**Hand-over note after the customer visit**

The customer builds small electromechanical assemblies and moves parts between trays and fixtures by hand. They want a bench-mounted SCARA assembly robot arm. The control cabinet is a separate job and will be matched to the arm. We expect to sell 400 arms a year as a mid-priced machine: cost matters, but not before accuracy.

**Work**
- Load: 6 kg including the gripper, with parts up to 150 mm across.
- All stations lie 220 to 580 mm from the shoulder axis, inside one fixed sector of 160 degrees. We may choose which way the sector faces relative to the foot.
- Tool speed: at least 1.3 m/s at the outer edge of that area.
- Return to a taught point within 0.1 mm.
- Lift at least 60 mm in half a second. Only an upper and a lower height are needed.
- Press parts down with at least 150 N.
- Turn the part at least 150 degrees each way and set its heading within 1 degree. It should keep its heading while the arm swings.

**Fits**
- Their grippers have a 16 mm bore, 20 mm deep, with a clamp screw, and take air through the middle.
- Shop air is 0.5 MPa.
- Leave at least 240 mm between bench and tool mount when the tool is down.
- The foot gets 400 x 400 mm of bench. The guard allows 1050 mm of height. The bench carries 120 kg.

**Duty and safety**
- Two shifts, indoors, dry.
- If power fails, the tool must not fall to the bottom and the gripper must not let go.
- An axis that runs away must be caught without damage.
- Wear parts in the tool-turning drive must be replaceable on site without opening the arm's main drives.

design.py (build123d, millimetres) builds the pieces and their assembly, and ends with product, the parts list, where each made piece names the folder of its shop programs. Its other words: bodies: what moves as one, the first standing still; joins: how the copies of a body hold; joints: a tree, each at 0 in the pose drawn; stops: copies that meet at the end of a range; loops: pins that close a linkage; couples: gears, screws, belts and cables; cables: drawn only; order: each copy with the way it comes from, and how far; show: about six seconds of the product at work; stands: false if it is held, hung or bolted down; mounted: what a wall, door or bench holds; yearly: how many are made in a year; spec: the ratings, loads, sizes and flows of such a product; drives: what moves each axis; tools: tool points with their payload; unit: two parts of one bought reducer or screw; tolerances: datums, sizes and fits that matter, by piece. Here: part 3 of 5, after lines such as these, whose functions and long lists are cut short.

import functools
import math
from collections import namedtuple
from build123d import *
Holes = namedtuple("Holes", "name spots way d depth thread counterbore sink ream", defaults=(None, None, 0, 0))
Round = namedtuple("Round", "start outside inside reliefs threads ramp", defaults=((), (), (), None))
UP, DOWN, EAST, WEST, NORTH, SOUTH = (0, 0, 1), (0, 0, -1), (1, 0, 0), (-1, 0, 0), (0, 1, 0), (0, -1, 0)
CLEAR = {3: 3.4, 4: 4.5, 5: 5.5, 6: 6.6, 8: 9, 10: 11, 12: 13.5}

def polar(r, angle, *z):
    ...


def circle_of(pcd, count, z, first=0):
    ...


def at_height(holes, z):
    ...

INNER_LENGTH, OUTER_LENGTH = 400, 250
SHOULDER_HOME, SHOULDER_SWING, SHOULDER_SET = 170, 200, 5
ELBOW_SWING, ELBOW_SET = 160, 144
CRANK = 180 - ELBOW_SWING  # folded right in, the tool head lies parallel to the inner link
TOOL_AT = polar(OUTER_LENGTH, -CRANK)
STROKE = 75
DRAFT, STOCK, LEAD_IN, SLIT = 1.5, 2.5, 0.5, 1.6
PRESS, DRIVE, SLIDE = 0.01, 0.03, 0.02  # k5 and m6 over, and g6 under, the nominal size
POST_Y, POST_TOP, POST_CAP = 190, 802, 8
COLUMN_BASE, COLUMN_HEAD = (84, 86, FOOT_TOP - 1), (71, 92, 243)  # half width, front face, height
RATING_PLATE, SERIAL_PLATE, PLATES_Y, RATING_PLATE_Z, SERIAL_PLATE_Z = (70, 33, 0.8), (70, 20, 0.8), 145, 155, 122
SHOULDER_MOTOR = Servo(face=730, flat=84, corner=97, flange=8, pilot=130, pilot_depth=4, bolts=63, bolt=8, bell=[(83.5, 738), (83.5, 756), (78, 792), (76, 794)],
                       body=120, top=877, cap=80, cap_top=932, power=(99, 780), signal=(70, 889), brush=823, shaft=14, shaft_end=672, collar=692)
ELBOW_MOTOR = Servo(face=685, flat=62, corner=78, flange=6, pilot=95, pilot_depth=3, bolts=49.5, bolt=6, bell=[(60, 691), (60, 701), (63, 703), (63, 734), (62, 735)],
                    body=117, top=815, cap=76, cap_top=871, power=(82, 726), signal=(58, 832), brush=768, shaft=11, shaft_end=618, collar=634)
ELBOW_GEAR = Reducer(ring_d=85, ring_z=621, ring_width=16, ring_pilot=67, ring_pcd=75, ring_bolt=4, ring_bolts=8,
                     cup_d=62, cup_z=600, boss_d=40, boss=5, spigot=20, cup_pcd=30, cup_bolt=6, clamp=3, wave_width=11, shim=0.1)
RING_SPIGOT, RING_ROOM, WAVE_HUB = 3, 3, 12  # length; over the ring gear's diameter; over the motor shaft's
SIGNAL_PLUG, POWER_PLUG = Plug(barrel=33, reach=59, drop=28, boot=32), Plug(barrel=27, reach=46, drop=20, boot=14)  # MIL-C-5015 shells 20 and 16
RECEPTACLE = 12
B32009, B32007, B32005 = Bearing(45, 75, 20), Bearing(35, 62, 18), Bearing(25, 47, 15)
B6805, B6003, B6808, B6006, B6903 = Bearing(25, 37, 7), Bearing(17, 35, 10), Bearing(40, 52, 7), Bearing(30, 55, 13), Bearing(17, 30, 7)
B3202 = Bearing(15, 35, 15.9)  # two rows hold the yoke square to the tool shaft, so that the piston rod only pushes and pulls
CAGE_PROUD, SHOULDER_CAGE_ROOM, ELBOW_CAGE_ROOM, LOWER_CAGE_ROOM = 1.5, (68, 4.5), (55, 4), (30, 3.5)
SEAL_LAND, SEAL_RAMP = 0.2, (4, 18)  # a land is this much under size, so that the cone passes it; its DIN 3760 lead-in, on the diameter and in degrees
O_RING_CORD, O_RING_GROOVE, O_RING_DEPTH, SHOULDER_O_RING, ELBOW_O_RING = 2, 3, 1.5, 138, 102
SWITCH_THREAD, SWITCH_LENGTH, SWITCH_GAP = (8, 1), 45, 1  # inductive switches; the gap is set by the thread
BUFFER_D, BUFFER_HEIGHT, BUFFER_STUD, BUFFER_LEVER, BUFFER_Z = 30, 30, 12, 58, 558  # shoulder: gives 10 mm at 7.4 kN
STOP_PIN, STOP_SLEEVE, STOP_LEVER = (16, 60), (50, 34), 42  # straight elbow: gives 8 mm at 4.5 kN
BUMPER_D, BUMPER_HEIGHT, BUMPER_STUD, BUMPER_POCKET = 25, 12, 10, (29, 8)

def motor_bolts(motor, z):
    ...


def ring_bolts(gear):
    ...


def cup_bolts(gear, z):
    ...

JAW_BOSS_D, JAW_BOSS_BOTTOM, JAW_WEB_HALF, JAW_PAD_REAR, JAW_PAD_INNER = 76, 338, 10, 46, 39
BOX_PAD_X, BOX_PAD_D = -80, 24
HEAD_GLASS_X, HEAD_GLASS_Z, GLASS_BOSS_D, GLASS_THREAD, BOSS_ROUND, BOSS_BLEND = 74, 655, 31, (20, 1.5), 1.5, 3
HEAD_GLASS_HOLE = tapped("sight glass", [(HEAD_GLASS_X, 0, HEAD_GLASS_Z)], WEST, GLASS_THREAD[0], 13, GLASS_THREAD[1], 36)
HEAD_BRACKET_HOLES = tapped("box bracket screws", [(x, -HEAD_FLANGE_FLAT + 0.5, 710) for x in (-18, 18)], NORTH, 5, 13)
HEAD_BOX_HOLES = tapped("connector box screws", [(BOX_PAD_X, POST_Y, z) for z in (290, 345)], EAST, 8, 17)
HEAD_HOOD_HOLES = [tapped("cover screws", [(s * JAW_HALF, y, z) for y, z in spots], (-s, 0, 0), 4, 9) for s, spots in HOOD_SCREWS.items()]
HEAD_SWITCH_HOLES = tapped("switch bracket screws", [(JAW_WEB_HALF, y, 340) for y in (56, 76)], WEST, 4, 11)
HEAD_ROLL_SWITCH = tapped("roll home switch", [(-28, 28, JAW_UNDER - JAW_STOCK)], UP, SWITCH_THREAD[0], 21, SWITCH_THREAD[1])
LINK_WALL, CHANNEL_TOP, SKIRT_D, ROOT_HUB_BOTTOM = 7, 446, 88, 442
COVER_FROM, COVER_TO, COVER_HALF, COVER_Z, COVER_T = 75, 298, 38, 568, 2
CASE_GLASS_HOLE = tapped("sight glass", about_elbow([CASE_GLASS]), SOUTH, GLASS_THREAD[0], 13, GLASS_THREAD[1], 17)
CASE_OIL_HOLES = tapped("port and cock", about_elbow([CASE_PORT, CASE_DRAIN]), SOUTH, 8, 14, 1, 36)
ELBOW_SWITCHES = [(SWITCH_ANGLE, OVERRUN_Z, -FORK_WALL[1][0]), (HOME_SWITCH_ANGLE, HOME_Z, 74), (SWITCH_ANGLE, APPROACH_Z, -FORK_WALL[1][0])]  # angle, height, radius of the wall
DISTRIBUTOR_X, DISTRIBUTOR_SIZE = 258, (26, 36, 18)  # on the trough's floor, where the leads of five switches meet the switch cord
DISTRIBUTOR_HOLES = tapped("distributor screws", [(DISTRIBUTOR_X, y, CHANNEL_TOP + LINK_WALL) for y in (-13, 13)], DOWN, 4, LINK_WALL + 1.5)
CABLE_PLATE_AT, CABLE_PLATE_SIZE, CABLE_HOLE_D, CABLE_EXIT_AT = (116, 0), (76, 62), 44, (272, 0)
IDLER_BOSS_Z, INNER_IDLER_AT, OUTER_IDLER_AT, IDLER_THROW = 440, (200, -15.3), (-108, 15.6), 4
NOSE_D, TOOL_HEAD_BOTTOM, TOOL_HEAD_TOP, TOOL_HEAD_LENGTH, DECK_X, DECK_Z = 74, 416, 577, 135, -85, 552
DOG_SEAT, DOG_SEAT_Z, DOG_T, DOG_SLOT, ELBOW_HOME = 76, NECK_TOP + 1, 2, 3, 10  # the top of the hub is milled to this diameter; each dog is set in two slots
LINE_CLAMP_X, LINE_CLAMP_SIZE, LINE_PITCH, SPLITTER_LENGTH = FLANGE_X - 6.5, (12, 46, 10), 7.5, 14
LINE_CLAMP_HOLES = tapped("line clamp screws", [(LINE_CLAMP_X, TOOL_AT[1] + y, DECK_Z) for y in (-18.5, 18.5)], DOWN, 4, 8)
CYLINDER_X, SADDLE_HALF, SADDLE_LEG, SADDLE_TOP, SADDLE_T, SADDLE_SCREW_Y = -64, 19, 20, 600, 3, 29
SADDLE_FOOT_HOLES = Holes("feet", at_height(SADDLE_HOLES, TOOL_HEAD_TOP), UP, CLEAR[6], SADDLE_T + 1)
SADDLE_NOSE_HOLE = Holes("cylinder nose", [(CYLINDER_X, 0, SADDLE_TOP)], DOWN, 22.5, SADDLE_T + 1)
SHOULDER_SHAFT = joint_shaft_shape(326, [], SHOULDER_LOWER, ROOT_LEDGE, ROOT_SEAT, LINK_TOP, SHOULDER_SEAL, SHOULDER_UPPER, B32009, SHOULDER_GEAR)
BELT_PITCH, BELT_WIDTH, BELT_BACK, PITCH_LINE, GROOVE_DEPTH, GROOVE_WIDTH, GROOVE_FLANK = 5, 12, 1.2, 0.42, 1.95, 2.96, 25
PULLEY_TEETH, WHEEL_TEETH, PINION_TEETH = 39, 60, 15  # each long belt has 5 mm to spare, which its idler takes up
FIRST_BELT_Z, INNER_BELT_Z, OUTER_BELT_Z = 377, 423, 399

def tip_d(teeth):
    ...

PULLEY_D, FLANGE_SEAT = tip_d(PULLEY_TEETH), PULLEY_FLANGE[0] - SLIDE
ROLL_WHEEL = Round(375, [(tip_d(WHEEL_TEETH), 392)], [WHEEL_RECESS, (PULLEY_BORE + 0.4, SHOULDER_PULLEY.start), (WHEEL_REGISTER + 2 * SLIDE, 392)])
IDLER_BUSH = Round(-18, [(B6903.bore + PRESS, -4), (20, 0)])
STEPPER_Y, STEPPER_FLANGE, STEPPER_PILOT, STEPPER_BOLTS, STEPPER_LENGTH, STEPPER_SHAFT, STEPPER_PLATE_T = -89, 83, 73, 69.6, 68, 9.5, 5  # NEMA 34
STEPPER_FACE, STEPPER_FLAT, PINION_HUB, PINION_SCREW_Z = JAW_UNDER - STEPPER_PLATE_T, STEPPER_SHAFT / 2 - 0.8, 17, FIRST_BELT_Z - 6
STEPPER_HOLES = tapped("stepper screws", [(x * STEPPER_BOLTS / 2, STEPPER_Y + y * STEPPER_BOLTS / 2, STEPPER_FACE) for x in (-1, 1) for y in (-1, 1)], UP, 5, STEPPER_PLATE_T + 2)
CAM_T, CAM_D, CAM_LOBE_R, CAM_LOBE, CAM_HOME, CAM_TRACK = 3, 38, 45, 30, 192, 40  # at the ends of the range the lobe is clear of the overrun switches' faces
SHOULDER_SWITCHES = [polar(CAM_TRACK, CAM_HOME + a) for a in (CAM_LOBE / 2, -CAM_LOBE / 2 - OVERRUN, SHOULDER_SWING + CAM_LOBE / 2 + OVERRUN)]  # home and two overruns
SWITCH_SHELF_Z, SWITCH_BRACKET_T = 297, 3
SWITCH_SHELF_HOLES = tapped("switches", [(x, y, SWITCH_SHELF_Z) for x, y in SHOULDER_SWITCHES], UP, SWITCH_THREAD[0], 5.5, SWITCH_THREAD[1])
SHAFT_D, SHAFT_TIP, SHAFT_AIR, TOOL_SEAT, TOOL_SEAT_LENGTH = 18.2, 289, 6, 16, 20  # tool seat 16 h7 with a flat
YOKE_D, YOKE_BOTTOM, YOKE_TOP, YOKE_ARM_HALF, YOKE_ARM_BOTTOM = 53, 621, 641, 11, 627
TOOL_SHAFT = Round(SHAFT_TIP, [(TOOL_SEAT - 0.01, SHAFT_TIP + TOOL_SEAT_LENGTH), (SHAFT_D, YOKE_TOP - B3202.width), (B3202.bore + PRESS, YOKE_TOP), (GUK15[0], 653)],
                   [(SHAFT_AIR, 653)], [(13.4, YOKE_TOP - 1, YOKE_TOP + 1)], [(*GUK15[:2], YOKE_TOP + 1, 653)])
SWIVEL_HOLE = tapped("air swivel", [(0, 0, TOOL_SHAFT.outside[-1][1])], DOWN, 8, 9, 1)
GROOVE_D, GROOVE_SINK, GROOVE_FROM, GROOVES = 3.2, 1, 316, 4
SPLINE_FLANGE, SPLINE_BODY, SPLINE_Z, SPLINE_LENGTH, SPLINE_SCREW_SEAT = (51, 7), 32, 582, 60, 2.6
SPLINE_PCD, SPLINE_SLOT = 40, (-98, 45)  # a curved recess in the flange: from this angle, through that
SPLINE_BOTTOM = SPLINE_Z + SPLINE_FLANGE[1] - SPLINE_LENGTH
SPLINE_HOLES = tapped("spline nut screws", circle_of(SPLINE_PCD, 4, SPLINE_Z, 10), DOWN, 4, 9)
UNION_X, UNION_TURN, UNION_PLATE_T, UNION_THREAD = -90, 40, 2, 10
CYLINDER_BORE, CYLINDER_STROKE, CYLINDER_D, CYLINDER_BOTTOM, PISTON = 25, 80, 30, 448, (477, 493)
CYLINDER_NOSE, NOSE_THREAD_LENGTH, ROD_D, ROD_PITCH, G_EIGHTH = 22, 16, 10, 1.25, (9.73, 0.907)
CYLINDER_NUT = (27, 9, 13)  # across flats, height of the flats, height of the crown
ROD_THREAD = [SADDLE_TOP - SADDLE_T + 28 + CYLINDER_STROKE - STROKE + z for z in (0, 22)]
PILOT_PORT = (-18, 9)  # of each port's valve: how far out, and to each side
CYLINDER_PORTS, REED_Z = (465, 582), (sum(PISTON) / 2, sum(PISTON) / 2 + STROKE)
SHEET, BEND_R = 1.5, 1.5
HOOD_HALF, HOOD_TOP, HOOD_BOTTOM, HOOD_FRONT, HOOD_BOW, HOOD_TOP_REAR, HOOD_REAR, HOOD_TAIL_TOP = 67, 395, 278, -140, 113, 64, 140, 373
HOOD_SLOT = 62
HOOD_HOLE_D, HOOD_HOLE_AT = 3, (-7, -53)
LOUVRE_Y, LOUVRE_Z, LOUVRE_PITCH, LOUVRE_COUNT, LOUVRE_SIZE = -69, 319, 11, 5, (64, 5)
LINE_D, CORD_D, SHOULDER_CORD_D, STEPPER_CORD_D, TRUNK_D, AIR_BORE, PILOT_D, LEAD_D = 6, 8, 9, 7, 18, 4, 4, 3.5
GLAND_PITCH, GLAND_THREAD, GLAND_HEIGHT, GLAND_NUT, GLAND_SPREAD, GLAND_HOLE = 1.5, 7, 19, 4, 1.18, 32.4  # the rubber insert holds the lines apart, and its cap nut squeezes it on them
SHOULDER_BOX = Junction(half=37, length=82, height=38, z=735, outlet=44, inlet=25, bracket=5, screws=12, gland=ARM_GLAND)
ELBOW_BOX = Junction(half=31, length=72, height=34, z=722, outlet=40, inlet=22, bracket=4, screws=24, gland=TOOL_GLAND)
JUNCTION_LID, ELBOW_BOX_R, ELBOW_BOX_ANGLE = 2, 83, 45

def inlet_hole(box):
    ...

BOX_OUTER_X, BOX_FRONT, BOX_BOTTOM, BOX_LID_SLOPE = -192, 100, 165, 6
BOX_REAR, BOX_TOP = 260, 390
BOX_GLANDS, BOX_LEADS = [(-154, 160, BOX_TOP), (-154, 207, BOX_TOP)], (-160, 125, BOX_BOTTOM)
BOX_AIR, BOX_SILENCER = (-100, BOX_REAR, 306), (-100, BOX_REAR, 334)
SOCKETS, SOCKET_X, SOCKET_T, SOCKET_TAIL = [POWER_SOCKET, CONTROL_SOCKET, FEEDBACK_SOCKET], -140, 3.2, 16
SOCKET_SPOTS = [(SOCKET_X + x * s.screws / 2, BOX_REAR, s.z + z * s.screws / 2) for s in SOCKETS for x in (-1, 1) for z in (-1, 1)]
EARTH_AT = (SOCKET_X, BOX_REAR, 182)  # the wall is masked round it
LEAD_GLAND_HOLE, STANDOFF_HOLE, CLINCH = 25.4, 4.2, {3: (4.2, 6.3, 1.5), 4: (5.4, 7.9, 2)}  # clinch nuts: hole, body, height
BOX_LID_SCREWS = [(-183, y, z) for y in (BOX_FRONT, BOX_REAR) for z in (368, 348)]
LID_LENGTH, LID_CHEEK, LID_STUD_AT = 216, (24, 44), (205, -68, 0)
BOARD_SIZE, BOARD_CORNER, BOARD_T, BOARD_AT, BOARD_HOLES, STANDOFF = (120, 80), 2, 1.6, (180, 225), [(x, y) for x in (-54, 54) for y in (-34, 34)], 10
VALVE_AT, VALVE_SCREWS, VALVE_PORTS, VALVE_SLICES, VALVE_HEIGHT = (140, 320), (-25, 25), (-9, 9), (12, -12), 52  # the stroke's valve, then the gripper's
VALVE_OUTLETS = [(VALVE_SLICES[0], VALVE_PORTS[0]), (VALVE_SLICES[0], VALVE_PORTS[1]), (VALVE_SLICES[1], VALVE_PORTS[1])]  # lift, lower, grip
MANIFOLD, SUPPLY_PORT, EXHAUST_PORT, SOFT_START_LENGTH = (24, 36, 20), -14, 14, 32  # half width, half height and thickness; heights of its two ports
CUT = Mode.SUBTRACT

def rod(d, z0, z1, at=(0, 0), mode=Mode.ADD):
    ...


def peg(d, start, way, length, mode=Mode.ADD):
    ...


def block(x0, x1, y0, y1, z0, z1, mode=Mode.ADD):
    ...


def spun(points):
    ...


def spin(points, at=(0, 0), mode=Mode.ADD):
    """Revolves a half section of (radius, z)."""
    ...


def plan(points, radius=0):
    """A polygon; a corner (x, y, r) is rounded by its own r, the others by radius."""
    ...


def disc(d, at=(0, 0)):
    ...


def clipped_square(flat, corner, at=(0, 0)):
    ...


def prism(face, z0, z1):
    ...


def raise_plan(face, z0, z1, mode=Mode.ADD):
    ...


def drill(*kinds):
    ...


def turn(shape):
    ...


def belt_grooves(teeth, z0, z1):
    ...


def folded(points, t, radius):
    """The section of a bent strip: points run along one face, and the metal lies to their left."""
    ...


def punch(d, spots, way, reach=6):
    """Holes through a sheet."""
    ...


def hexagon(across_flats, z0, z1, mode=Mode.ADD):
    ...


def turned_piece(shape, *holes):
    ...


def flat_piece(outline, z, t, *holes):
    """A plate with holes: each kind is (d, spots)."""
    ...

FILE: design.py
def make_switch_bracket():
    t, screws = SWITCH_BRACKET_T, HEAD_SWITCH_HOLES.spots
    with BuildPart() as bracket:
        section = folded([(-20, SWITCH_SHELF_Z), (JAW_WEB_HALF + t, SWITCH_SHELF_Z), (JAW_WEB_HALF + t, screws[0][2] + 8)], t, t)
        extrude(Plane.XZ.offset(-screws[0][1] + 9) * section, screws[1][1] - screws[0][1] + 18, dir=NORTH)
        raise_plan(plan([(-49, -28, 8), (-28, -28, 8), (34, 25, 8), (34, 42, 6), (2, 42, 2), (2, 60), (-20, 60), (-49, 14, 8)]), SWITCH_SHELF_Z, SWITCH_SHELF_Z + t)
        punch(CLEAR[4], screws, EAST)
        drill(SWITCH_SHELF_HOLES)
    return bracket.part


def make_cylinder_saddle():
    foot, leg, under = NOSE_D / 2, SADDLE_LEG - SADDLE_T, SADDLE_TOP - SADDLE_T
    with BuildPart() as saddle:
        section = folded([(-foot, TOOL_HEAD_TOP), (-leg, TOOL_HEAD_TOP), (-leg, under), (leg, under), (leg, TOOL_HEAD_TOP), (foot, TOOL_HEAD_TOP)], SADDLE_T, 2)
        extrude(Plane.YZ.offset(CYLINDER_X) * section, SADDLE_HALF, both=True)
        drill(SADDLE_NOSE_HOLE, SADDLE_FOOT_HOLES)
    return saddle.part


HOOD_CENTRE = (0, HOOD_FRONT + HOOD_BOW)
HOOD_ANGLE = math.degrees(math.asin(HOOD_HALF / HOOD_BOW))


def make_hood():
    side_front, flat = HOOD_CENTRE[1] - polar(HOOD_BOW - SHEET, HOOD_ANGLE)[0] + 0.05, HOOD_HALF - SHEET - BEND_R - 1.5
    with BuildPart() as hood:
        section = folded([(HOOD_HALF, HOOD_BOTTOM), (HOOD_HALF, HOOD_TOP), (-HOOD_HALF, HOOD_TOP), (-HOOD_HALF, HOOD_BOTTOM)], SHEET, BEND_R)
        extrude(Plane.XZ.offset(-side_front) * section, HOOD_REAR - side_front, dir=NORTH)
        raise_plan((disc(2 * (HOOD_BOW - SHEET), HOOD_CENTRE) & plan([(-flat, HOOD_FRONT), (flat, HOOD_FRONT), (flat, 0), (-flat, 0)])).face(), HOOD_TOP - SHEET, HOOD_TOP)
        block(-100, 100, HOOD_TOP_REAR, HOOD_REAR, HOOD_TAIL_TOP, HOOD_TOP, CUT)
        with BuildSketch(Plane.XY.offset(HOOD_TOP)), Locations((0, HOOD_TOP_REAR)):
            SlotCenterToCenter(2 * HOOD_TOP_REAR, HOOD_SLOT, rotation=90)
        extrude(amount=-SHEET, mode=CUT)
        with BuildSketch(Plane.YZ), Locations((LOUVRE_Y, LOUVRE_Z)), GridLocations(0, LOUVRE_PITCH, 1, LOUVRE_COUNT):
            SlotOverall(*LOUVRE_SIZE)
        extrude(amount=HOOD_HALF, both=True, mode=CUT)
        punch(CLEAR[4], [p for holes in HEAD_HOOD_HOLES for p in holes.spots], EAST)
        punch(HOOD_HOLE_D, [(*HOOD_HOLE_AT, HOOD_TOP)], UP)
    return hood.part


def make_hood_front():
    """Rolled about its own z axis."""
    with BuildPart() as front:
        with BuildSketch(Plane.XY.offset(HOOD_BOTTOM)):
            Circle(HOOD_BOW)
            Circle(HOOD_BOW - SHEET, mode=CUT)
            add(plan([(0, 0), polar(2 * HOOD_BOW, -90 - HOOD_ANGLE), polar(2 * HOOD_BOW, -90 + HOOD_ANGLE)]), mode=Mode.INTERSECT)
        extrude(amount=HOOD_TOP - HOOD_BOTTOM)
    return front.part


BOARD_PLACE = Plane((BOX_PAD_X - STANDOFF, *BOARD_AT), x_dir=SOUTH, z_dir=WEST).location
BOARD_SPOTS = [(BOX_PAD_X, BOARD_AT[0] + y, BOARD_AT[1] + z) for y, z in BOARD_HOLES]
VALVE_SPOTS = [(BOX_PAD_X, VALVE_AT[0], VALVE_AT[1] + z) for z in VALVE_SCREWS]
LID_PLACE = Plane((BOX_OUTER_X - 2.5, (BOX_FRONT + BOX_REAR) / 2, BOX_TOP - 2), x_dir=Vector(DOWN).rotate(Axis.Y, BOX_LID_SLOPE), z_dir=Vector(EAST).rotate(Axis.Y, BOX_LID_SLOPE)).location


def make_connector_box():
    back, mouth, zone = BOX_PAD_X, BOX_OUTER_X, SHEET + BEND_R
    with BuildPart() as box:
        raise_plan(folded([(mouth, BOX_FRONT), (back, BOX_FRONT), (back, BOX_REAR), (mouth, BOX_REAR)], SHEET, BEND_R), BOX_BOTTOM + zone + 1, BOX_TOP - zone - 1)
        section = folded([(mouth, BOX_BOTTOM), (back, BOX_BOTTOM), (back, BOX_TOP), (mouth, BOX_TOP)], SHEET, BEND_R)
        extrude(Plane.XZ.offset(-BOX_FRONT - zone - 1) * section, BOX_REAR - BOX_FRONT - 2 * zone - 2, dir=NORTH)
        # beyond the corner reliefs the walls close up
        for y in (BOX_FRONT, BOX_REAR - SHEET):
            block(mouth, back - zone - 2, y, y + SHEET, BOX_BOTTOM, BOX_TOP)
        for z in (BOX_BOTTOM, BOX_TOP - SHEET):
            block(mouth, back - zone - 2, BOX_FRONT + SHEET + 0.4, BOX_REAR - SHEET - 0.4, z, z + SHEET)
        for d, spots in ((CLEAR[8], HEAD_BOX_HOLES.spots), (STANDOFF_HOLE, BOARD_SPOTS), (CLEAR[4], VALVE_SPOTS)):
            punch(d, spots, EAST)
        for d, spots in (*((s.body + 0.8, [(SOCKET_X, BOX_REAR, s.z)]) for s in SOCKETS), (CLINCH[3][0], SOCKET_SPOTS), (UNION_THREAD + 0.3, [BOX_AIR, BOX_SILENCER]), (CLEAR[4], [*BOX_LID_SCREWS, EARTH_AT])):
            punch(d, spots, NORTH)
        punch(GLAND_HOLE, BOX_GLANDS, UP)
        punch(LEAD_GLAND_HOLE, [BOX_LEADS], UP)
    return box.part


def make_box_lid():
    """A tray whose x runs down its slope; the cheeks slip inside the box."""
    half, zone, (low, high) = (BOX_REAR - BOX_FRONT) / 2 - SHEET - 0.1, SHEET + BEND_R + 1, LID_CHEEK
    with BuildPart() as lid:
        extrude(Plane.YZ.offset(zone) * folded([(-half, high), (-half, 0), (half, 0), (half, high)], SHEET, BEND_R), LID_LENGTH - 2 * zone)
        extrude(Plane.XZ * plan([(zone, low), (LID_LENGTH - zone, high), (zone, high)]), half, both=True, mode=CUT)
        extrude(Plane.XZ * folded([(0, low - 8), (0, 0), (LID_LENGTH, 0), (LID_LENGTH, high - 8)], SHEET, BEND_R), half - zone, both=True)
        punch(CLINCH[4][0], [(LID_PLACE.inverse() * Pos(*p)).position for p in BOX_LID_SCREWS], NORTH)
        punch(CLEAR[4], [LID_STUD_AT], UP)
    return lid.part


def make_interface_board():
    with BuildSketch() as outline:
        RectangleRounded(*BOARD_SIZE, BOARD_CORNER)
    return flat_piece(outline.face(), 0, BOARD_T, (3.2, BOARD_HOLES))


# ================================================================ bought units
MOTOR_JOURNAL, MOTOR_TAIL, ARMATURE_D, COMMUTATOR_D = 17, 8, 66, 32


def motor_levels(motor):
    """Lower bearing, armature from and to, upper bearing."""
    return motor.face + 2, motor.face + 24, motor.brush - 14, motor.top - 14


def receptacle(plug, reach, z, half):
    """The block and threaded socket that a plug goes on, toward -x."""
    block(-reach + 2, 0, -half, half, z - half, z + half)
    block(-reach, -reach + 2, -half + 0.5, half - 0.5, z - half + 0.5, z + half - 0.5)
    peg(plug.barrel - 3, (-reach, 0, z), WEST, RECEPTACLE)
    for y, up in ((1, 1), (1, -1), (-1, 1), (-1, -1)):
        peg(4.4, (-reach, y * (half - 3.3), z + up * (half - 3.3)), WEST, 1.8)


def screw_head(d, high, at):
    rod(d, at[2], at[2] + high, at[:2])
    add(prism(plan([polar(d * 0.27, a) for a in range(0, 360, 60)]), high / 3, high).moved(Pos(*at)), mode=CUT)


def motor_case(motor):
    r, (lower, stack_from, stack_to, upper), bell_top = motor.body / 2, motor_levels(motor), motor.bell[-1][1]
    with BuildPart() as case:
        raise_plan(clipped_square(motor.flat, motor.corner), motor.face, motor.face + motor.flange)
        pilot, nose = motor.pilot / 2 - SLIDE, motor.face - motor.pilot_depth
        spin([(0, nose), (pilot - LEAD_IN, nose), (pilot, nose + LEAD_IN), (pilot, motor.face + motor.flange), *motor.bell, (r, bell_top),
              (r, motor.top - 7.5), (r - 0.6, motor.top - 7), (r, motor.top - 6.5), (r, motor.top - 1.5), (r - 1.5, motor.top), (0, motor.top)])
        receptacle(POWER_PLUG, *motor.power, 18)
        add(Solid.revolve(Plane.XZ * plan([(0, 0), (17, 0), (17, 15, 4), (0, 15)]), 360, Axis.Z).moved(Plane((8 - r, 0, motor.brush), z_dir=WEST).location))  # brush cap
        peg(22, (-r - 4, 0, motor.brush), WEST, 4, CUT)
        if motor.bell[-1][0] > r + 10:  # the wide bell has tie screws on ribs, and is scalloped for the flange screws
            with PolarLocations(0, 4, 32):
                add(prism(plan([(r + 4, -12), (80, -12, 2), (80, 12, 2), (r + 4, 12)]), bell_top - 34, bell_top))
            for spot in circle_of(2 * r + 20, 4, bell_top, 32):
                screw_head(8, 3.5, spot)
            punch(17, motor_bolts(motor, motor.face + motor.flange + 25), UP, 25)
            (r0, z0), (r1, z1) = motor.bell[1:3]  # its rating plate
            flank = [(r0 + (r1 - r0) * (z - z0) / (z1 - z0), z) for z in (z1 - 24, z1 - 3)]
            add(spun([(radius + out, z) for out, ends in ((0.6, flank), (-1, flank[::-1])) for radius, z in ends]) & prism(plan([(0, 0), polar(99, -14), polar(99, 10)]), z0, z1))
        else:
            peg(5.5, polar(r - 1, 68, bell_top + 18), polar(1, 68, 0), 3)  # earth screw
        for spot in circle_of(motor.body - 13, 2, motor.top, 56):
            screw_head(8.5, 6, spot)
        punch(CLEAR[motor.bolt], motor_bolts(motor, motor.face), UP, motor.flange + 1)
        # inside: the room, bearing seats, magnets and the brush
        seat, neck = B6003.outside / 2, MOTOR_JOURNAL / 2 + 0.3
        spin([(0, nose), (neck, nose), (neck, lower), (seat, lower), (seat, lower + 12), (r - 6, lower + 12), (r - 6, upper), (seat, upper), (seat, upper + B6003.width),
              (neck, upper + B6003.width), (neck, motor.top), (0, motor.top)], mode=CUT)
        if motor.bell[-1][0] > r + 10:
            spin([(r, lower + 12), (r + 12, lower + 12), (r + 12, bell_top - 36), (r, bell_top - 36)], mode=CUT)
        with PolarLocations(0, 4, 45):
            add(prism((disc(2 * r - 10) - disc(ARMATURE_D + 1.5) & plan([(0, 0), polar(99, -32), polar(99, 32)])).face(), stack_from, stack_to - 4))
        block(-r + 5, -COMMUTATOR_D / 2 - 0.1, -4, 4, motor.brush - 5, motor.brush + 5)
    return case.part


def motor_armature(motor):
    lower, stack_from, stack_to, upper = motor_levels(motor)
    r, journal, stack = motor.shaft / 2, MOTOR_JOURNAL / 2, ARMATURE_D / 2
    with BuildPart() as armature:
        spin([(0, motor.shaft_end), (r - LEAD_IN, motor.shaft_end), (r, motor.shaft_end + LEAD_IN), (r, motor.collar), (journal, motor.collar), (journal, lower + B6003.width), (journal + 2, lower + B6003.width),
              (journal + 2, stack_from - 8), (stack - 5, stack_from - 8), (stack, stack_from), (stack, stack_to - 4), (stack - 5, stack_to + 4), (COMMUTATOR_D / 2, stack_to + 4), (COMMUTATOR_D / 2, motor.brush + 10),
              (journal + 2, motor.brush + 10), (journal + 2, upper), (journal, upper), (journal, motor.top), (MOTOR_TAIL / 2, motor.top), (MOTOR_TAIL / 2, motor.top + 44), (0, motor.top + 44)])
        block(0, r + 1.5, -2, 2, motor.shaft_end + 1, motor.collar - 1)  # key
        rod(5, motor.shaft_end, motor.shaft_end + 13, mode=CUT)
    return armature.part


def motor_cap(motor):
    r, top = motor.cap / 2, motor.cap_top
    with BuildPart() as cap:
        with BuildSketch(Plane.XZ):
            with BuildLine():
                Polyline((0, top + 2), (0, motor.top), (r, motor.top), (r, top - 3))
                TangentArc((r, top - 3), (r - 2.5, top - 0.4), tangent=(0, 1))
                TangentArc((0, top + 2), (r - 2.5, top - 0.4), tangent=(1, 0))
            make_face()
        revolve(axis=Axis.Z)
        receptacle(SIGNAL_PLUG, *motor.signal, 18)
        block(-100, 0, -30, 30, motor.top - 10, motor.top, CUT)
        rod(motor.cap - 6, motor.top, top - 6, mode=CUT)
        spin([(r - 0.5, top - 17), (r + 0.1, top - 17.6), (r + 0.1, top - 16.4)], mode=CUT)  # seam of its lid
        for y in (r - 6, 6 - r):  # its two long screws
            rod(14, top - 3, top + 3, (0, y), CUT)
            screw_head(6.5, 2, (0, y, top - 3))
    return cap.part


def feedback_stator(motor):
    """Tachogenerator field below, encoder board with its reading head above"""
    z = motor.top
    with BuildPart() as stator:
        spin([(16.5, z), (27, z), (27, z + 24), (5, z + 24), (5, z + 21), (16.5, z + 21)])
        for spot in circle_of(48, 3, 0, 60):
            rod(4, z + 24, z + 29, spot[:2])
        spin([(6, z + 29), (30, z + 29), (30, z + 30.6), (6, z + 30.6)])
        block(17, 30, -7, 7, z + 30.6, z + 41)
        block(16, 26, -8, 8, z + 34.5, z + 37.5, CUT)
        block(-29, -21, -10, 10, z + 30.6, z + 34)
    return stator.part


def feedback_rotor(motor):
    """Tachogenerator armature and code disc"""
    z, r = motor.top, MOTOR_TAIL / 2
    with BuildPart() as rotor:
        spin([(r, z + 2), (16, z + 2), (16, z + 19), (r + 0.6, z + 19), (r + 0.6, z + 35.5), (25, z + 35.5), (25, z + 36.5), (8, z + 36.5), (8, z + 43), (r, z + 43)])
    return rotor.part


def ring(bore, outside, z0, z1, edge=0.3):
    with BuildPart() as piece:
        a, b = bore / 2, outside / 2
        spin([(a + edge, z0), (b - edge, z0), (b, z0 + edge), (b, z1 - edge), (b - edge, z1), (a + edge, z1), (a, z1 - edge), (a, z0 + edge)] if edge else [(a, z0), (b, z0), (b, z1), (a, z1)])
    return piece.part


def ring_gear(gear):
    with BuildPart() as wheel:
        top = gear.ring_z + gear.ring_width
        turn(Round(gear.ring_z - RING_SPIGOT, [(gear.ring_pilot - SLIDE, gear.ring_z), (gear.ring_d, top)], [(gear.cup_d + 2, top)]))
        punch(CLEAR[gear.ring_bolt], ring_bolts(gear), UP, gear.ring_width + 1)
    return wheel.part


def flexible_cup(gear):
    r, top, floor, hub, hole = gear.cup_d / 2, gear.ring_z + gear.ring_width - 2, gear.cup_z + gear.boss, gear.boss_d / 2, gear.spigot / 2
    with BuildPart() as cup:
        spin([(hole, gear.cup_z), (hub, gear.cup_z), (hub, floor - 1), (r - 2, floor - 1), (r, floor + 1), (r, gear.ring_z), (r + 0.8, gear.ring_z + 1), (r + 0.8, top),
              (r - 0.8, top), (r - 0.8, floor + 1.4), (r - 2.2, floor), (hole, floor)])
        punch(CLEAR[gear.cup_bolt], cup_bolts(gear, gear.cup_z), UP, gear.boss + 1)
    return cup.part


def make_friction_shim():
    """Diamond-coated foil between the elbow's cup and its shaft"""
    gear = ELBOW_GEAR
    return flat_piece(disc(gear.boss_d), gear.cup_z - gear.shim, gear.shim, (gear.spigot + 0.2, [(0, 0)]), (CLEAR[gear.cup_bolt], cup_bolts(gear, gear.cup_z)))


def wave_generator(gear, motor):
    """Hub, Oldham coupling, cam and bearing; the coupling lets the cam find its own centre. They are drawn as one piece"""
    r, top, hole, hub = gear.cup_d / 2 - 0.9, motor.collar, motor.shaft / 2 + PRESS, (motor.shaft + WAVE_HUB) / 2
    low, end = top - gear.wave_width, motor.shaft_end - 0.5
    with BuildPart() as wave:
        spin([(hole, end), (hub, end), (hub, low + 1), (hub + 4, low + 1), (hub + 4, low + 3), (r - 12, low + 3), (r - 12, low), (r - 7.5, low), (r - 7.5, low + 2), (r - 2.5, low + 2), (r - 2.5, low), (r, low),
              (r, top), (r - 2.5, top), (r - 2.5, top - 2), (r - 7.5, top - 2), (r - 7.5, top), (hole, top)])
        spin([(hub, top - 3), (hub + 0.5, top - 3), (hub + 0.5, top), (hub, top)], mode=CUT)
        block(0, hole + 1.7, -2, 2, end, top, CUT)
    return wave.part


def ball_rings(size):
    race = size.bore + 0.32 * (size.outside - size.bore)
    return ring(size.bore, race, 0, size.width, 0), ring(race + 0.5, size.outside, 0, size.width)


def taper_rings(size):
    """Cone with its rollers and cage, wide face up, and cup."""
    a, b, w = size.bore / 2, size.outside / 2, size.width
    wall = b - a
    with BuildPart() as cone:
        spin([(a + 0.5, 0), (a + 0.25 * wall, 0), (a + 0.25 * wall, 1.5), (a + 0.35 * wall, 1.5), (a + 0.35 * wall, -CAGE_PROUD), (a + 0.55 * wall, -CAGE_PROUD), (a + 0.55 * wall, 1.5),
              (a + 0.6 * wall, 1.5), (a + 0.8 * wall, 0.78 * w), (a + 0.45 * wall, 0.86 * w), (a + 0.45 * wall, w), (a + 0.5, w), (a, w - 0.5), (a, 0.5)])
    with BuildPart() as cup:
        spin([(a + 0.6 * wall + 0.05, 1.5), (a + 0.6 * wall + 0.05, 0), (b - 0.5, 0), (b, 0.5), (b, 0.78 * w), (a + 0.8 * wall + 0.05, 0.78 * w)])
    return cone.part, cup.part


def lip_seal(size):
    a, b, w = size.bore / 2, size.outside / 2, size.width
    with BuildPart() as seal:
        wall, lip = min(1.5, (b - a) / 4), a - SEAL_LAND / 2 - 0.15
        spin([(a + 0.6, 0), (b - 0.3, 0), (b, 0.3), (b, w), (b - wall, w), (b - wall, wall), (a + 0.6 + wall, wall), (a + 0.6 + wall, 0.85 * w), (a + 0.6, 0.85 * w), (lip, 0.65 * w), (a + 0.6, 0.3 * w)])
    return seal.part


def o_ring(bore):
    with BuildPart() as seal:
        Torus((bore + O_RING_CORD) / 2, O_RING_CORD / 2)
    return seal.part


def lock_nut(size):
    thread, _, across, high = size
    with BuildPart() as nut:
        add(ring(thread, across, 0, high, LEAD_IN))
        with PolarLocations(across / 2, 4, 45):
            Box(4, 4, 3 * high, mode=CUT)
    return nut.part


def belt(wheels, z):
    """A toothed belt round wheels (x, y, radius, side), anticlockwise; side -1 is an idler on its back. The teeth lie in the grooves and are left out"""
    def loop(out):
        circles = [(Vector(x, y), side * r + out + (0 if side > 0 else -BELT_BACK)) for x, y, r, side in wheels]
        runs = []
        for (a, ra), (b, rb) in zip(circles, circles[1:] + circles[:1]):
            normal = (b - a).normalized().rotate(Axis.Z, -math.degrees(math.acos((ra - rb) / (b - a).length)))
            runs.append((a + normal * ra, b + normal * rb))
        return Face(Wire([e for (p, q), (onward, _) in zip(runs, runs[1:] + runs[:1]) for e in (Edge.make_line(p, q), Edge.make_tangent_arc(q, q - p, onward))]))
    with BuildPart() as band:
        raise_plan((loop(BELT_BACK) - loop(0)).face(), z, z + BELT_WIDTH)
    return band.part


def make_stepper():
    face, r = STEPPER_FACE, STEPPER_FLANGE / 2
    with BuildPart() as case:
        raise_plan(clipped_square(r, 55), face - 7, face)
        spin([(0, face - STEPPER_LENGTH), (r - 3, face - STEPPER_LENGTH), (r - 1, face - STEPPER_LENGTH + 2), (r - 1, face), (STEPPER_PILOT / 2, face), (STEPPER_PILOT / 2, face + 1.5), (0, face + 1.5)])
        punch(CLEAR[5], [(x, y - STEPPER_Y, z) for x, y, z in STEPPER_HOLES.spots], UP, 8)
        rod(47, face - STEPPER_LENGTH + 12, face - 12, mode=CUT)
        rod(STEPPER_SHAFT + 0.1, face - STEPPER_LENGTH + 3, face + 2, mode=CUT)
    return case.part


def make_stepper_rotor():
    low, high = STEPPER_FACE - STEPPER_LENGTH + 12.1, STEPPER_FACE - 12.1
    with BuildPart() as rotor:
        rod(STEPPER_SHAFT, low - 8, FIRST_BELT_Z + BELT_WIDTH + 1)
        rod(36, low, high)  # magnet between two toothed end caps
        for z in (low, high - 17):
            rod(46.4, z, z + 17)
        block(STEPPER_FLAT, 10, -10, 10, FIRST_BELT_Z - 11, 400, CUT)
    return rotor.part


def make_pinion():
    z0, z1 = FIRST_BELT_Z - 1, FIRST_BELT_Z + BELT_WIDTH + 1
    with BuildPart() as pinion:
        rod(tip_d(PINION_TEETH), z0, z1)
        belt_grooves(PINION_TEETH, z0, z1)
        for d, low, high in ((28, z0 - 1, z0), (28, z1, z1 + 1), (PINION_HUB, z0 - 9, z0)):
            rod(d, low, high)
        rod(STEPPER_SHAFT + SLIDE, z0 - 10, z1 + 2, mode=CUT)
        peg(4, (0, 0, PINION_SCREW_Z), EAST, PINION_HUB, CUT)
    return pinion.part


GROOVE_R = SHAFT_D / 2 - GROOVE_SINK + GROOVE_D / 2
GROOVE_SPOTS = [spot[:2] for spot in circle_of(2 * GROOVE_R, GROOVES, 0, 45)]


def make_tool_shaft():
    with BuildPart() as shaft:
        turn(TOOL_SHAFT)
        for spot in GROOVE_SPOTS:
            spin([(0, GROOVE_FROM), (GROOVE_D / 2, GROOVE_FROM + 6), (GROOVE_D / 2, YOKE_TOP - B3202.width), (0, YOKE_TOP - B3202.width)], spot, CUT)
        block(TOOL_SEAT / 2 - 1, SHAFT_D, -SHAFT_D, SHAFT_D, SHAFT_TIP + 3, SHAFT_TIP + TOOL_SEAT_LENGTH - 3, CUT)
        drill(SWIVEL_HOLE)
    return shaft.part


def make_spline_nut():
    (flange, high), top = SPLINE_FLANGE, SPLINE_Z + SPLINE_FLANGE[1]
    with BuildPart() as nut:
        turn(Round(SPLINE_BOTTOM, [(SPLINE_BODY, SPLINE_Z), (flange, top)], [(SHAFT_D + 0.2, top - 2), (24, top)]))
        for spot in GROOVE_SPOTS:  # the preloaded rows of balls are drawn just clear of their grooves
            rod(GROOVE_D - 0.02, SPLINE_BOTTOM + 6, SPLINE_Z, spot)
        drill(Holes("screws", at_height(SPLINE_HOLES, top), DOWN, CLEAR[4], high, None, (8, high - SPLINE_SCREW_SEAT)))
        with BuildSketch(Plane.XY.offset(top)):
            with BuildLine():
                track = CenterArc((0, 0), SPLINE_PCD / 2, *SPLINE_SLOT)
            SlotArc(track, 7)
        extrude(amount=-3, mode=CUT)
    return nut.part


def make_cylinder_nut():
    across, flats, crown = CYLINDER_NUT
    with BuildPart() as nut:
        hexagon(across, 0, crown)
        spin([(CYLINDER_NOSE / 2, 0), (0.6 * across, 0), (0.6 * across, flats - 1), (CYLINDER_NOSE / 2 + 0.5, crown), (CYLINDER_NOSE / 2, crown)], mode=Mode.INTERSECT)
    return nut.part


def make_cylinder():
    r, top, bore = CYLINDER_D / 2, SADDLE_TOP - SADDLE_T, CYLINDER_BORE / 2
    nose, floor = top + NOSE_THREAD_LENGTH, PISTON[0] + STROKE - CYLINDER_STROKE
    with BuildPart() as barrel:
        spin([(0, CYLINDER_BOTTOM), (r - 1, CYLINDER_BOTTOM), (r, CYLINDER_BOTTOM + 1), (r, top - 1.5), (r - 1.5, top), (CYLINDER_NOSE / 2, top), (CYLINDER_NOSE / 2, nose), (ROD_D / 2 + 0.03, nose),
              (ROD_D / 2 + 0.03, PISTON[1] + STROKE), (bore, PISTON[1] + STROKE), (bore, floor), (0, floor)])
        for z in CYLINDER_PORTS:
            peg(G_EIGHTH[0], (-r, 0, z), EAST, 8, CUT)
        rod(2, CYLINDER_PORTS[0], PISTON[0], (-8, 0), CUT)
        rod(2, PISTON[1] + STROKE - 1, CYLINDER_PORTS[1], (-8, 0), CUT)
    return barrel.part


def make_piston():
    with BuildPart() as piston:
        turn(Round(PISTON[0], [(CYLINDER_BORE - 0.08, PISTON[1]), (ROD_D, ROD_THREAD[1])]))
    return piston.part


def make_throttle():
    """A pilot-operated check valve with a meter-out throttle. It screws in along +x; its tube goes up, and its line's branch (+y) and its pilot port (-y) face -x."""
    x, y = PILOT_PORT
    with BuildPart() as valve:
        peg(G_EIGHTH[0], (0, 0, 0), EAST, 6)
        peg(14, (0, 0, 0), WEST, 22)
        peg(6, (-22, 0, 0), WEST, 2)
        add(prism(plan([polar(5.4 + 0.6 * (k % 2), 11.25 * k) for k in range(32)]), 0, 6).moved(Plane((-24, 0, 0), z_dir=WEST).location))  # knurled knob
        rod(10, 0, 13, (-14, 0))
        for side in (1, -1):
            peg(6, (x, side * y, 0), EAST, 10)
            peg(PILOT_D, (x, side * y, 0), EAST, 7, CUT)
        peg(3.5, (-15, 0, 0), EAST, 21, CUT)
        rod(AIR_BORE, -2.5, 13, (-14, 0), CUT)
    return valve.part


def make_reed_switch():
    with BuildPart() as switch:
        rod(CYLINDER_D + 1.6, -4, 4)
        block(-CYLINDER_D / 2 - 7, 0, -4, 4, -11, 11)
        rod(CYLINDER_D, -11, 11, mode=CUT)
    return switch.part

def make_bulkhead():
    """The panel lies on z = 0; one tube goes up through it, the other leaves toward -x."""
    with BuildPart() as union:
        hexagon(13, -4, 0)
        rod(UNION_THREAD, 0, 8)
        rod(6, 8, 14)
        rod(9, -17, -4)
        hexagon(13, -30, -16)
        peg(9, (0, 0, -23), WEST, 13)
        peg(6, (0, 0, -23), WEST, 19)
        rod(AIR_BORE + 0.2, -26, 14, mode=CUT)
        peg(AIR_BORE, (0, 0, -23), WEST, 19, CUT)
    return union.part


def make_swivel():
    """Its stem turns in its body; it is drawn as one piece"""
    with BuildPart() as swivel:
        rod(8, -7, 0)
        hexagon(13, 0, 7)
        turn(Round(7, [(13.5, 21), (6, 27)]))
        rod(AIR_BORE, -7, 27, mode=CUT)
    return swivel.part


def make_plug(plug):
    """The socket's face lies on x = 0; the cable leaves downward."""
    r, bend = plug.barrel / 2, plug.barrel / 2 + 3
    leg, nut = (-plug.reach, 0), -plug.drop - 13
    with BuildPart() as shell:
        with BuildLine(Plane.XZ):
            FilletPolyline((-15, 0), leg, (-plug.reach, nut + 2), radius=bend)
        sweep(Face(Wire.make_circle(r - 0.3, Plane((-15, 0, 0), z_dir=WEST))))
        rings = [(0, 3), (r + 1, 3), (r + 1, 7), (r, 7.5), (r + 2, 8), (r + 2, 13), (r + 1, 13.5), (r + 2, 14), (r + 2, 19), (r, 20), (r, 21), (r + 1.5, 21), (r + 1.5, 26), (0, 26)]
        add(spun(rings).moved(Plane((0, 0, 0), z_dir=WEST).location))
        add(prism(plan([polar(r + 3, a) for a in range(0, 360, 30)]), nut, -plug.drop).moved(Pos(*leg)))
        rod(plug.barrel - 3, nut - 10, nut, leg)
        block(leg[0] - r - 5, leg[0] + r + 5, -4, 4, nut - 10, nut - 2)  # cable clamp
        block(-27, -20.5, -4, 4, -r - 7, r + 7)  # the clamp that sets the angle
        for x, z in ((leg[0] - r - 1.5, nut - 6), (leg[0] + r + 1.5, nut - 6), (-24, r + 4), (-24, -r - 4)):
            peg(5, (x, -8, z), NORTH, 16)
        peg(plug.barrel - 3, (0, 0, 0), WEST, RECEPTACLE + 0.5, CUT)
    return shell.part


def make_boot(plug):
    top = -plug.drop - 23
    with BuildPart() as boot:
        spin([(0, top), (plug.barrel / 2 - 4, top), (plug.barrel / 2 - 7, top - plug.boot / 2), (plug.barrel / 2 - 8, top - plug.boot), (0, top - plug.boot)], (-plug.reach, 0))
    return boot.part


def make_glass_ring():
    return ring(16, GLASS_THREAD[0], -10.5, -0.5)


def make_glass_window():
    with BuildPart() as window:
        rod(16, -6, -3)
    return window.part


def make_drain_cock():
    """Screws in along -z; its spout hangs toward -y."""
    with BuildPart() as cock:
        rod(8, -8, 0)
        rod(12, 0, 4)
        extrude(Plane.XZ.offset(-10) * plan([(-7.5, 4), (7.5, 4), (7.5, 19), (-7.5, 19)], 3), 23, dir=SOUTH)
        peg(10, (0, -13, 11.5), SOUTH, 4)
    return cock.part


def make_breather():
    with BuildPart() as breather:
        rod(8, -8, 0)
        hexagon(12, 0, 4)
        turn(Round(4, [(10, 7)]))
    return breather.part


def make_switch():
    """The sensing face lies on z = 0."""
    return turned_piece(Round(-SWITCH_LENGTH, [(SWITCH_THREAD[0], 0)]))


def make_bumper():
    return turned_piece(Round(-BUMPER_STUD, [(6, 0), (BUMPER_D, BUMPER_HEIGHT)]))


def make_buffer():
    return turned_piece(Round(-BUFFER_STUD, [(8, 0), (BUFFER_D, BUFFER_HEIGHT)]))


def make_stop_sleeve():
    """Drawn at its free bore; it is stretched over the pin."""
    return ring(STOP_PIN[0] - 0.2, STOP_SLEEVE[0], 0, STOP_SLEEVE[1], 1)


def make_grease_nipple():
    with BuildPart() as nipple:
        rod(6, -5, 0.5)
        hexagon(7, 0.5, 3.5)
        spin([(0, 3.5), (2.4, 3.5), (2.4, 5), (3.25, 6.3), (3.25, 7), (1.8, 8.5), (0, 8.5)])
    return nipple.part


def make_grommet(hole, sheet):
    a, b = hole / 2 - 2, hole / 2
    with BuildPart() as grommet:
        spin([(a, 2), (b + 1.5, 2), (b + 2.2, 0), (b, 0), (b, -sheet), (b + 2, -sheet), (b + 2, -sheet - 1.5), (a, -sheet - 1.5)])
    return grommet.part


def make_gland(gland):
    """The panel lies under z = 0. Body, rubber insert and cap nut are drawn as one piece"""
    r, top = gland.across / 2, GLAND_HEIGHT
    with BuildPart() as body:
        rod(gland.thread, -GLAND_THREAD, top - 5)
        hexagon(gland.across, 0, 4)
        hexagon(gland.across, 6, top - 5)
        spin([(0, top - 5), (r - 0.5, top - 5), (r - 1.5, top - 2), (r - 4, top), (0, top)])
        spin([(0, -GLAND_THREAD), (gland.thread / 2 - 1.5, -GLAND_THREAD), (gland.thread / 2 - 3, 2 - GLAND_THREAD), (gland.thread / 2 - 3, 9), (0, 9)], mode=CUT)
        for d, x, y in gland.lines:
            rod(d, 9, top, (x * GLAND_SPREAD, y * GLAND_SPREAD), CUT)
    return body.part


def make_line_clamp():
    """Its notches are 0.5 less deep than the lines, so that its screws squeeze them."""
    length, width, tall = LINE_CLAMP_SIZE
    with BuildPart() as saddle:
        with BuildSketch(Plane.YZ):
            add(plan([(-width / 2, 0), (width / 2, 0), (width / 2, tall, 1.5), (-width / 2, tall, 1.5)]))
            with GridLocations(LINE_PITCH, 0, 4, 1):
                SlotOverall(2 * LINE_D - 1, LINE_D, rotation=90, mode=CUT)
        extrude(amount=length / 2, both=True)
        punch(CLEAR[4], [(0, y - TOOL_AT[1], tall / 2) for _, y, _ in LINE_CLAMP_HOLES.spots], UP)
    return saddle.part


def make_reed_splitter():
    """A moulded Y at the end of a cord. Its tail is drawn as the line clamp squeezes it."""
    reach = LINE_CLAMP_SIZE[0] / 2 + 1
    with BuildPart() as splitter:
        with BuildSketch(Plane.YZ):
            SlotOverall(2 * LINE_D - 1, LINE_D, rotation=90)
            split(bisect_by=Plane.ZX)
        extrude(amount=reach, both=True)
        block(reach, reach + SPLITTER_LENGTH, -4, 4, 0.5, 8)
    return splitter.part


def make_distributor():
    """Three sockets for the elbow's switches face +x; the switch cord and the reed switches' cord leave upward."""
    length, width, tall = DISTRIBUTOR_SIZE
    with BuildPart() as box:
        block(-length / 2, length / 2, -width / 2, width / 2, 0, tall)
        for y in (-11, 0, 11):
            peg(9, (0, y, tall / 2), EAST, length / 2 + 6)
        for x in (-7, 7):
            rod(9, tall, tall + 6, (x, 0))
        for _, y, _ in DISTRIBUTOR_HOLES.spots:
            rod(CLEAR[4], 0, tall, (0, y), CUT)
    return box.part


def make_cable_tie(bundle, width):
    with BuildPart() as tie:
        add(ring(bundle - 0.6, bundle + 2.4, -width / 2, width / 2, 0))
        block(bundle / 2, bundle / 2 + 0.8 * width, -width / 2 - 0.2, width / 2 + 0.2, -width / 2 - 1.2, width / 2 + 1.2)
    return tie.part


def make_earth_lug():
    """Its wire leaves toward +y."""
    with BuildPart() as lug:
        rod(8, 0, 0.8)
        block(-2, 2, 0, 9, 0, 0.8)
        peg(4, (0, 8, 2), NORTH, 7)
        rod(4.3, 0, 0.8, mode=CUT)
    return lug.part


def make_socket(shell):
    """The panel lies on z = 0."""
    with BuildPart() as socket:
        with BuildSketch():
            RectangleRounded(shell.flange, shell.flange, 4)
            with GridLocations(shell.screws, shell.screws, 2, 2):
                Circle(3.2 / 2, mode=CUT)
        extrude(amount=SOCKET_T)
        turn(Round(-SOCKET_TAIL, [(shell.body, 1), (shell.thread, SOCKET_T + 19)]))
        rod(shell.thread - 5, 6, SOCKET_T + 19, mode=CUT)
    return socket.part


def make_valve_island():
    """Two valves with a coil at each end, on their manifold; its back lies on z = 0, y is upright, and its supply and exhaust ports face -x."""
    half, tall, thick = MANIFOLD
    with BuildPart() as island:
        block(-half, half, -tall, tall, 0, thick)
        for x in VALVE_SLICES:
            block(x - 9, x + 9, -17, 17, thick, VALVE_HEIGHT - 10)
            block(x - 8, x + 8, -41, 41, thick + 2, VALVE_HEIGHT - 12)
        for x, y in VALVE_OUTLETS:
            rod(10, VALVE_HEIGHT - 10, VALVE_HEIGHT, (x, y))
            rod(LINE_D, VALVE_HEIGHT - 8, VALVE_HEIGHT, (x, y), CUT)
        rod(9, VALVE_HEIGHT - 10, VALVE_HEIGHT - 8, (VALVE_SLICES[1], VALVE_PORTS[0]))  # the gripper needs one outlet; the other is plugged
        peg(8, (VALVE_SLICES[0], -tall, thick / 2), SOUTH, 10)  # knob of the throttle in the stroke valve's supply
        peg(G_EIGHTH[0], (-half, SUPPLY_PORT, thick / 2), EAST, 8, CUT)
        peg(10, (-half, EXHAUST_PORT, thick / 2), WEST, 10)
        peg(LINE_D, (-half - 2, EXHAUST_PORT, thick / 2), WEST, 8, CUT)
        punch(4, [(0, y, 4) for y in VALVE_SCREWS], UP, 5)
    return island.part


def make_soft_start():
    """Screws in along -z."""
    with BuildPart() as valve:
        rod(G_EIGHTH[0], -6, 0)
        hexagon(13, 0, 6)
        turn(Round(6, [(14, SOFT_START_LENGTH - 8), (10, SOFT_START_LENGTH)]))
        rod(AIR_BORE, -6, SOFT_START_LENGTH, mode=CUT)
    return valve.part


def make_silencer():
    """The panel lies on z = 0; its tube goes up."""
    with BuildPart() as silencer:
        turn(Round(-26, [(12, -4)]))
        hexagon(13, -4, 0)
        rod(UNION_THREAD, 0, 8)
        rod(LINE_D, 8, 14)
        rod(AIR_BORE + 0.2, -22, 14, mode=CUT)
    return silencer.part


# ================================================================ standard fasteners
CAP_HEAD = {3: (5.5, 2.5), 4: (7, 3), 5: (8.5, 4), 6: (10, 5), 8: (13, 6), 12: (18, 10)}  # head, key
LOW_HEAD = {3: (5.7, 1.65, 2), 4: (7.6, 2.2, 2.5), 6: (10.5, 3.3, 4)}  # head, height, key


def shank(m, length):
    return [(0, -length), (0.42 * m, -length), (m / 2, -length + 0.08 * m), (m / 2, 0)]


@functools.cache
def cap_screw(m, length):
    head, key = CAP_HEAD[m]
    with BuildPart() as screw:
        spin(shank(m, length) + [(head / 2, 0), (head / 2, 0.9 * m), (head / 2 - 0.1 * m, m), (0, m)])
        hexagon(key, 0.45 * m, m, CUT)
    return screw.part


@functools.cache
def button_screw(m, length):
    head, high, key = LOW_HEAD[m]
    with BuildPart() as screw:
        spin(shank(m, length) + [(head / 2, 0), (head / 2, 0.15 * high), (0.4 * head, 0.65 * high), (0.24 * head, high), (0, high)])
        hexagon(key, 0.3 * high, high, CUT)
    return screw.part


def sunk_screw(m, length):
    with BuildPart() as screw:
        spin(shank(m, length)[:3] + [(m / 2, -0.62 * m), (1.12 * m, 0), (0, 0)])
        hexagon(LOW_HEAD[m][2], -0.44 * m, 0, CUT)
    return screw.part


def set_screw(m, length):
    with BuildPart() as screw:
        spin(shank(m, length) + [(0, 0)])
        hexagon(m / 2, -min(0.58 * m, length / 2), 0, CUT)
    return screw.part


def hex_nut(m, across, high):
    with BuildPart() as nut:
        hexagon(across, 0, high)
        rod(m, 0, high, mode=CUT)
    return nut.part


def dowel(d, length):
    return turned_piece(Round(0, [(d, length)]))


def coach_bolt(m, length):
    with BuildPart() as bolt:
        spin(shank(m, length) + [(m, 0), (m, 1.5), (0.8 * m, 4.2), (0.45 * m, 6.2), (0, 7)])
    return bolt.part


def clinch_nut(m):
    hole, body, high = CLINCH[m]
    with BuildPart() as nut:
        spin([(m / 2, -0.9), (hole / 2, -0.9), (hole / 2, 0), (body / 2, 0), (body / 2, high), (m / 2, high)])
    return nut.part


# ================================================================ places
INNER = Rot(0, 0, SHOULDER_HOME + SHOULDER_SET)
ELBOW = INNER * Pos(INNER_LENGTH, 0, 0)
OUTER = ELBOW * Rot(0, 0, ELBOW_SET + CRANK)
NOSE = OUTER * Pos(*TOOL_AT)
ELBOW_SHAFT_PLACE = OUTER * Rot(0, 0, 90)
BASE, ON_POST, STEPPER = Location(), Pos(0, POST_Y, 0), Pos(0, STEPPER_Y, 0)
ELBOW_CORNER = ELBOW * Rot(0, 0, ELBOW_BOX_ANGLE)
SHOULDER_BRACKET_Y = HEAD_BRACKET_HOLES.spots[0][1]
JUNCTIONS = {SHOULDER_BOX: Pos(0, SHOULDER_BRACKET_Y - SHOULDER_BOX.bracket, SHOULDER_BOX.z) * Rot(0, 0, -90), ELBOW_BOX: ELBOW_CORNER * Pos(ELBOW_BOX_R, 0, ELBOW_BOX.z)}
IDLERS = [INNER * Pos(*INNER_IDLER_AT, IDLER_BOSS_Z), NOSE * Pos(*OUTER_IDLER_AT, TOOL_HEAD_BOTTOM)]
IDLER_BEARINGS = [idler * Pos(0, 0, IDLER_BUSH.start + k * B6903.width) for idler in IDLERS for k in (0, 1)]
CYLINDER = NOSE * Pos(CYLINDER_X, 0, 0)
UNION = NOSE * Pos(UNION_X, 0, YOKE_TOP) * Rot(0, 0, UNION_TURN)
AIR_INLET, AIR_OUTLET = (Plane(spot, x_dir=UP, z_dir=SOUTH).location for spot in (BOX_AIR, BOX_SILENCER))
VALVE_PLACE = Plane((BOX_PAD_X - SHEET, *VALVE_AT), x_dir=SOUTH, z_dir=WEST).location
THROTTLES = [CYLINDER * Pos(-CYLINDER_D / 2, 0, z) * Rot(lean, 0, 0) for z, lean in zip(CYLINDER_PORTS, (0, -45))]
LINE_CLAMP, DISTRIBUTOR = OUTER * Pos(LINE_CLAMP_X, TOOL_AT[1], DECK_Z), INNER * Pos(DISTRIBUTOR_X, 0, CHANNEL_TOP + LINK_WALL)
MOTORS = [(BASE, SHOULDER_MOTOR), (ELBOW, ELBOW_MOTOR)]
# the shoulder's plugs are turned toward the post
SIGNAL_SOCKETS = [place * Pos(-motor.signal[0], 0, motor.signal[1]) * Rot(turned, 0, 0) for (place, motor), turned in zip(MOTORS, (8, 0))]
POWER_SOCKETS = [place * Pos(-motor.power[0], 0, motor.power[1]) * Rot(turned, 0, 0) for (place, motor), turned in zip(MOTORS, (90, 0))]
FLIP, REVERSE = Rot(180, 0, 0), Rot(0, 180, 0)


def high(z):
    return Pos(0, 0, z)


def facing(spot, way, lift=0):
    """The place of a screw that enters at spot, its head lifted off the mouth."""
    way = Vector(way)
    return Plane(Vector(spot) - way * lift, x_dir=EAST if abs(way.Z) > 0.9 else Vector(UP).cross(-way), z_dir=-way).location


def seats(holes, lift=0, on=BASE):
    return [on * facing(spot, holes.way, lift) for spot in holes.spots]


GLASSES = seats(HEAD_GLASS_HOLE) + seats(CASE_GLASS_HOLE, on=INNER)
ELBOW_PORT, ELBOW_DRAIN = seats(CASE_OIL_HOLES, on=INNER)
SWITCH_PLACES = [*(Pos(x, y, SHOULDER_SHAFT.start - CAM_T - SWITCH_GAP) for x, y in SHOULDER_SWITCHES), Pos(*HEAD_ROLL_SWITCH.spots[0][:2], ROLL_WHEEL.start - SWITCH_GAP),
                 *(ELBOW * facing(polar(DOG_SEAT / 2 + DOG_T + SWITCH_GAP, a, z), polar(1, a, 0)) for a, z, _ in ELBOW_SWITCHES)]
COLUMN_FLANK = Vector(COLUMN_HEAD[0] - COLUMN_BASE[0], 0, COLUMN_HEAD[2] - COLUMN_BASE[2])
SOFT_START, SPLITTER = VALVE_PLACE * facing((-MANIFOLD[0], SUPPLY_PORT, MANIFOLD[2] / 2), EAST), LINE_CLAMP * Pos(0, LINE_PITCH / 2, 0)
# A gland grips the lines where they leave the connector box, under both junction boxes, and at both holes in the link's cover; the two on the link hang under its cover
TRUNK_GLAND, CORD_GLAND = Pos(*BOX_GLANDS[0]) * Rot(0, 0, 180), Pos(*BOX_GLANDS[1])
OUTLETS = {box: on * Pos(box.outlet, 0, 0) * REVERSE for box, on in JUNCTIONS.items()}
INLETS = {box: on * facing(inlet_hole(box).spots[0], NORTH) for box, on in JUNCTIONS.items()}
LINK_ENTRY, LINK_EXIT = INNER * Pos(*CABLE_PLATE_AT, COVER_Z + COVER_T) * FLIP * Rot(0, 0, 90), INNER * Pos(*CABLE_EXIT_AT, COVER_Z) * FLIP * Rot(0, 0, -90)
LEAD_ENTRY = Pos(*BOX_LEADS) * high(SHEET)  # it stands in the box, and keeps a pull on the hanging leads off their plugs and solder cups
GLAND_NUTS = [place * FLIP * high(sheet) for place, sheet in ((TRUNK_GLAND, SHEET), (CORD_GLAND, SHEET), (LINK_ENTRY, COVER_T), (LINK_EXIT, COVER_T))]
COLLARS = [UNION * high(8), UNION * facing((-13, 0, -23), EAST), NOSE * high(TOOL_SHAFT.outside[-1][1] + 21)]
TRUNK = [(-154, 160, 445), (-150, 156, 560), (-148, 128, 712), (-166, 90, 762), (-170, 50, 793), (-154, 10, 807), (-126, -48, 803), (-96, -84, 780), (-68, -108, 764)]
ELBOW_TRUNK = [(-122, 0, 596), (-113, -8, 620), (-98, -22, 648), (-88, -33, 680), (-70, -60, 706), (-30, -80, 729), (24, -78, 740), (76, -46, 740), (112, -8, 733), (119, 34, 738)]
LEADS = [(-52, -28, 236), (-59, -28, 178), (-63, -27, 124), (-84, -22, 74), (-122, -14, 47), (-154, 10, 46), (-163, 50, 60), (-166, 104, 96), (-161, 126, 136)]
CORD_END = [(84, 44, 585), (96, 49, 583), (111, 52, 587), (127, 44, 593), (134, 26, 599), (129, 6, 595)]


def on_column(z):
    """On the right flank of the pedestal's column."""
    spot = Vector(COLUMN_BASE[0], PLATES_Y, COLUMN_BASE[2]) + COLUMN_FLANK * (z - COLUMN_BASE[2]) / COLUMN_FLANK.Z
    return facing(spot, COLUMN_FLANK.cross(Vector(NORTH)).normalized())


def on_cable(points, k):
    """Across a cable at one of its points."""
    before, here, after = (Vector(p) for p in points[k - 1:k + 2])
    return Plane(here, z_dir=(here - before).normalized() + (after - here).normalized()).location


def stations(start, points, end):
    """Places across a bundle on its way between two others; it twists evenly from the one's x axis to the other's."""
    points, side, places = [start.position, *map(Vector, points), end.position], start.x_axis.direction, []
    for k in range(1, len(points) - 1):
        ahead = on_cable(points, k).z_axis.direction
        side = (side - ahead * side.dot(ahead)).normalized()
        places.append(Plane(points[k], x_dir=side, z_dir=ahead).location)
    x, y, _ = (places[-1].inverse() * end).x_axis.direction
    return [place * Rot(0, 0, math.degrees(math.atan2(y, x)) * k / len(places)) for k, place in enumerate(places, 1)]


TRUNK_STATIONS = stations(TRUNK_GLAND, TRUNK, INLETS[SHOULDER_BOX] * REVERSE)
ELBOW_STATIONS = stations(LINK_EXIT * REVERSE, [(ELBOW * Pos(*p)).position for p in ELBOW_TRUNK], INLETS[ELBOW_BOX] * REVERSE)
LEAD_TIES = [on_cable(LEADS, 1) * high(14) * Rot(0, 0, 180), on_cable(LEADS, 6)]
CORD_COLLAR = INNER * on_cable(CORD_END, 2) * high(-6)
PULLEY_R, IDLER_R = PULLEY_D / 2, B6903.outside / 2

if __name__ == "__main__":
    cone_09, cup_09 = taper_rings(B32009)
    cone_07, cup_07 = taper_rings(B32007)
    cone_05, cup_05 = taper_rings(B32005)
    (inner_6805, outer_6805), (inner_6003, outer_6003), (inner_6903, outer_6903) = ball_rings(B6805), ball_rings(B6003), ball_rings(B6903)
    (inner_6808, outer_6808), (inner_6006, outer_6006), (inner_3202, outer_3202) = ball_rings(B6808), ball_rings(B6006), ball_rings(B3202)
    motor_bearing = ring(MOTOR_JOURNAL + 0.04, B6003.outside, 0, B6003.width)
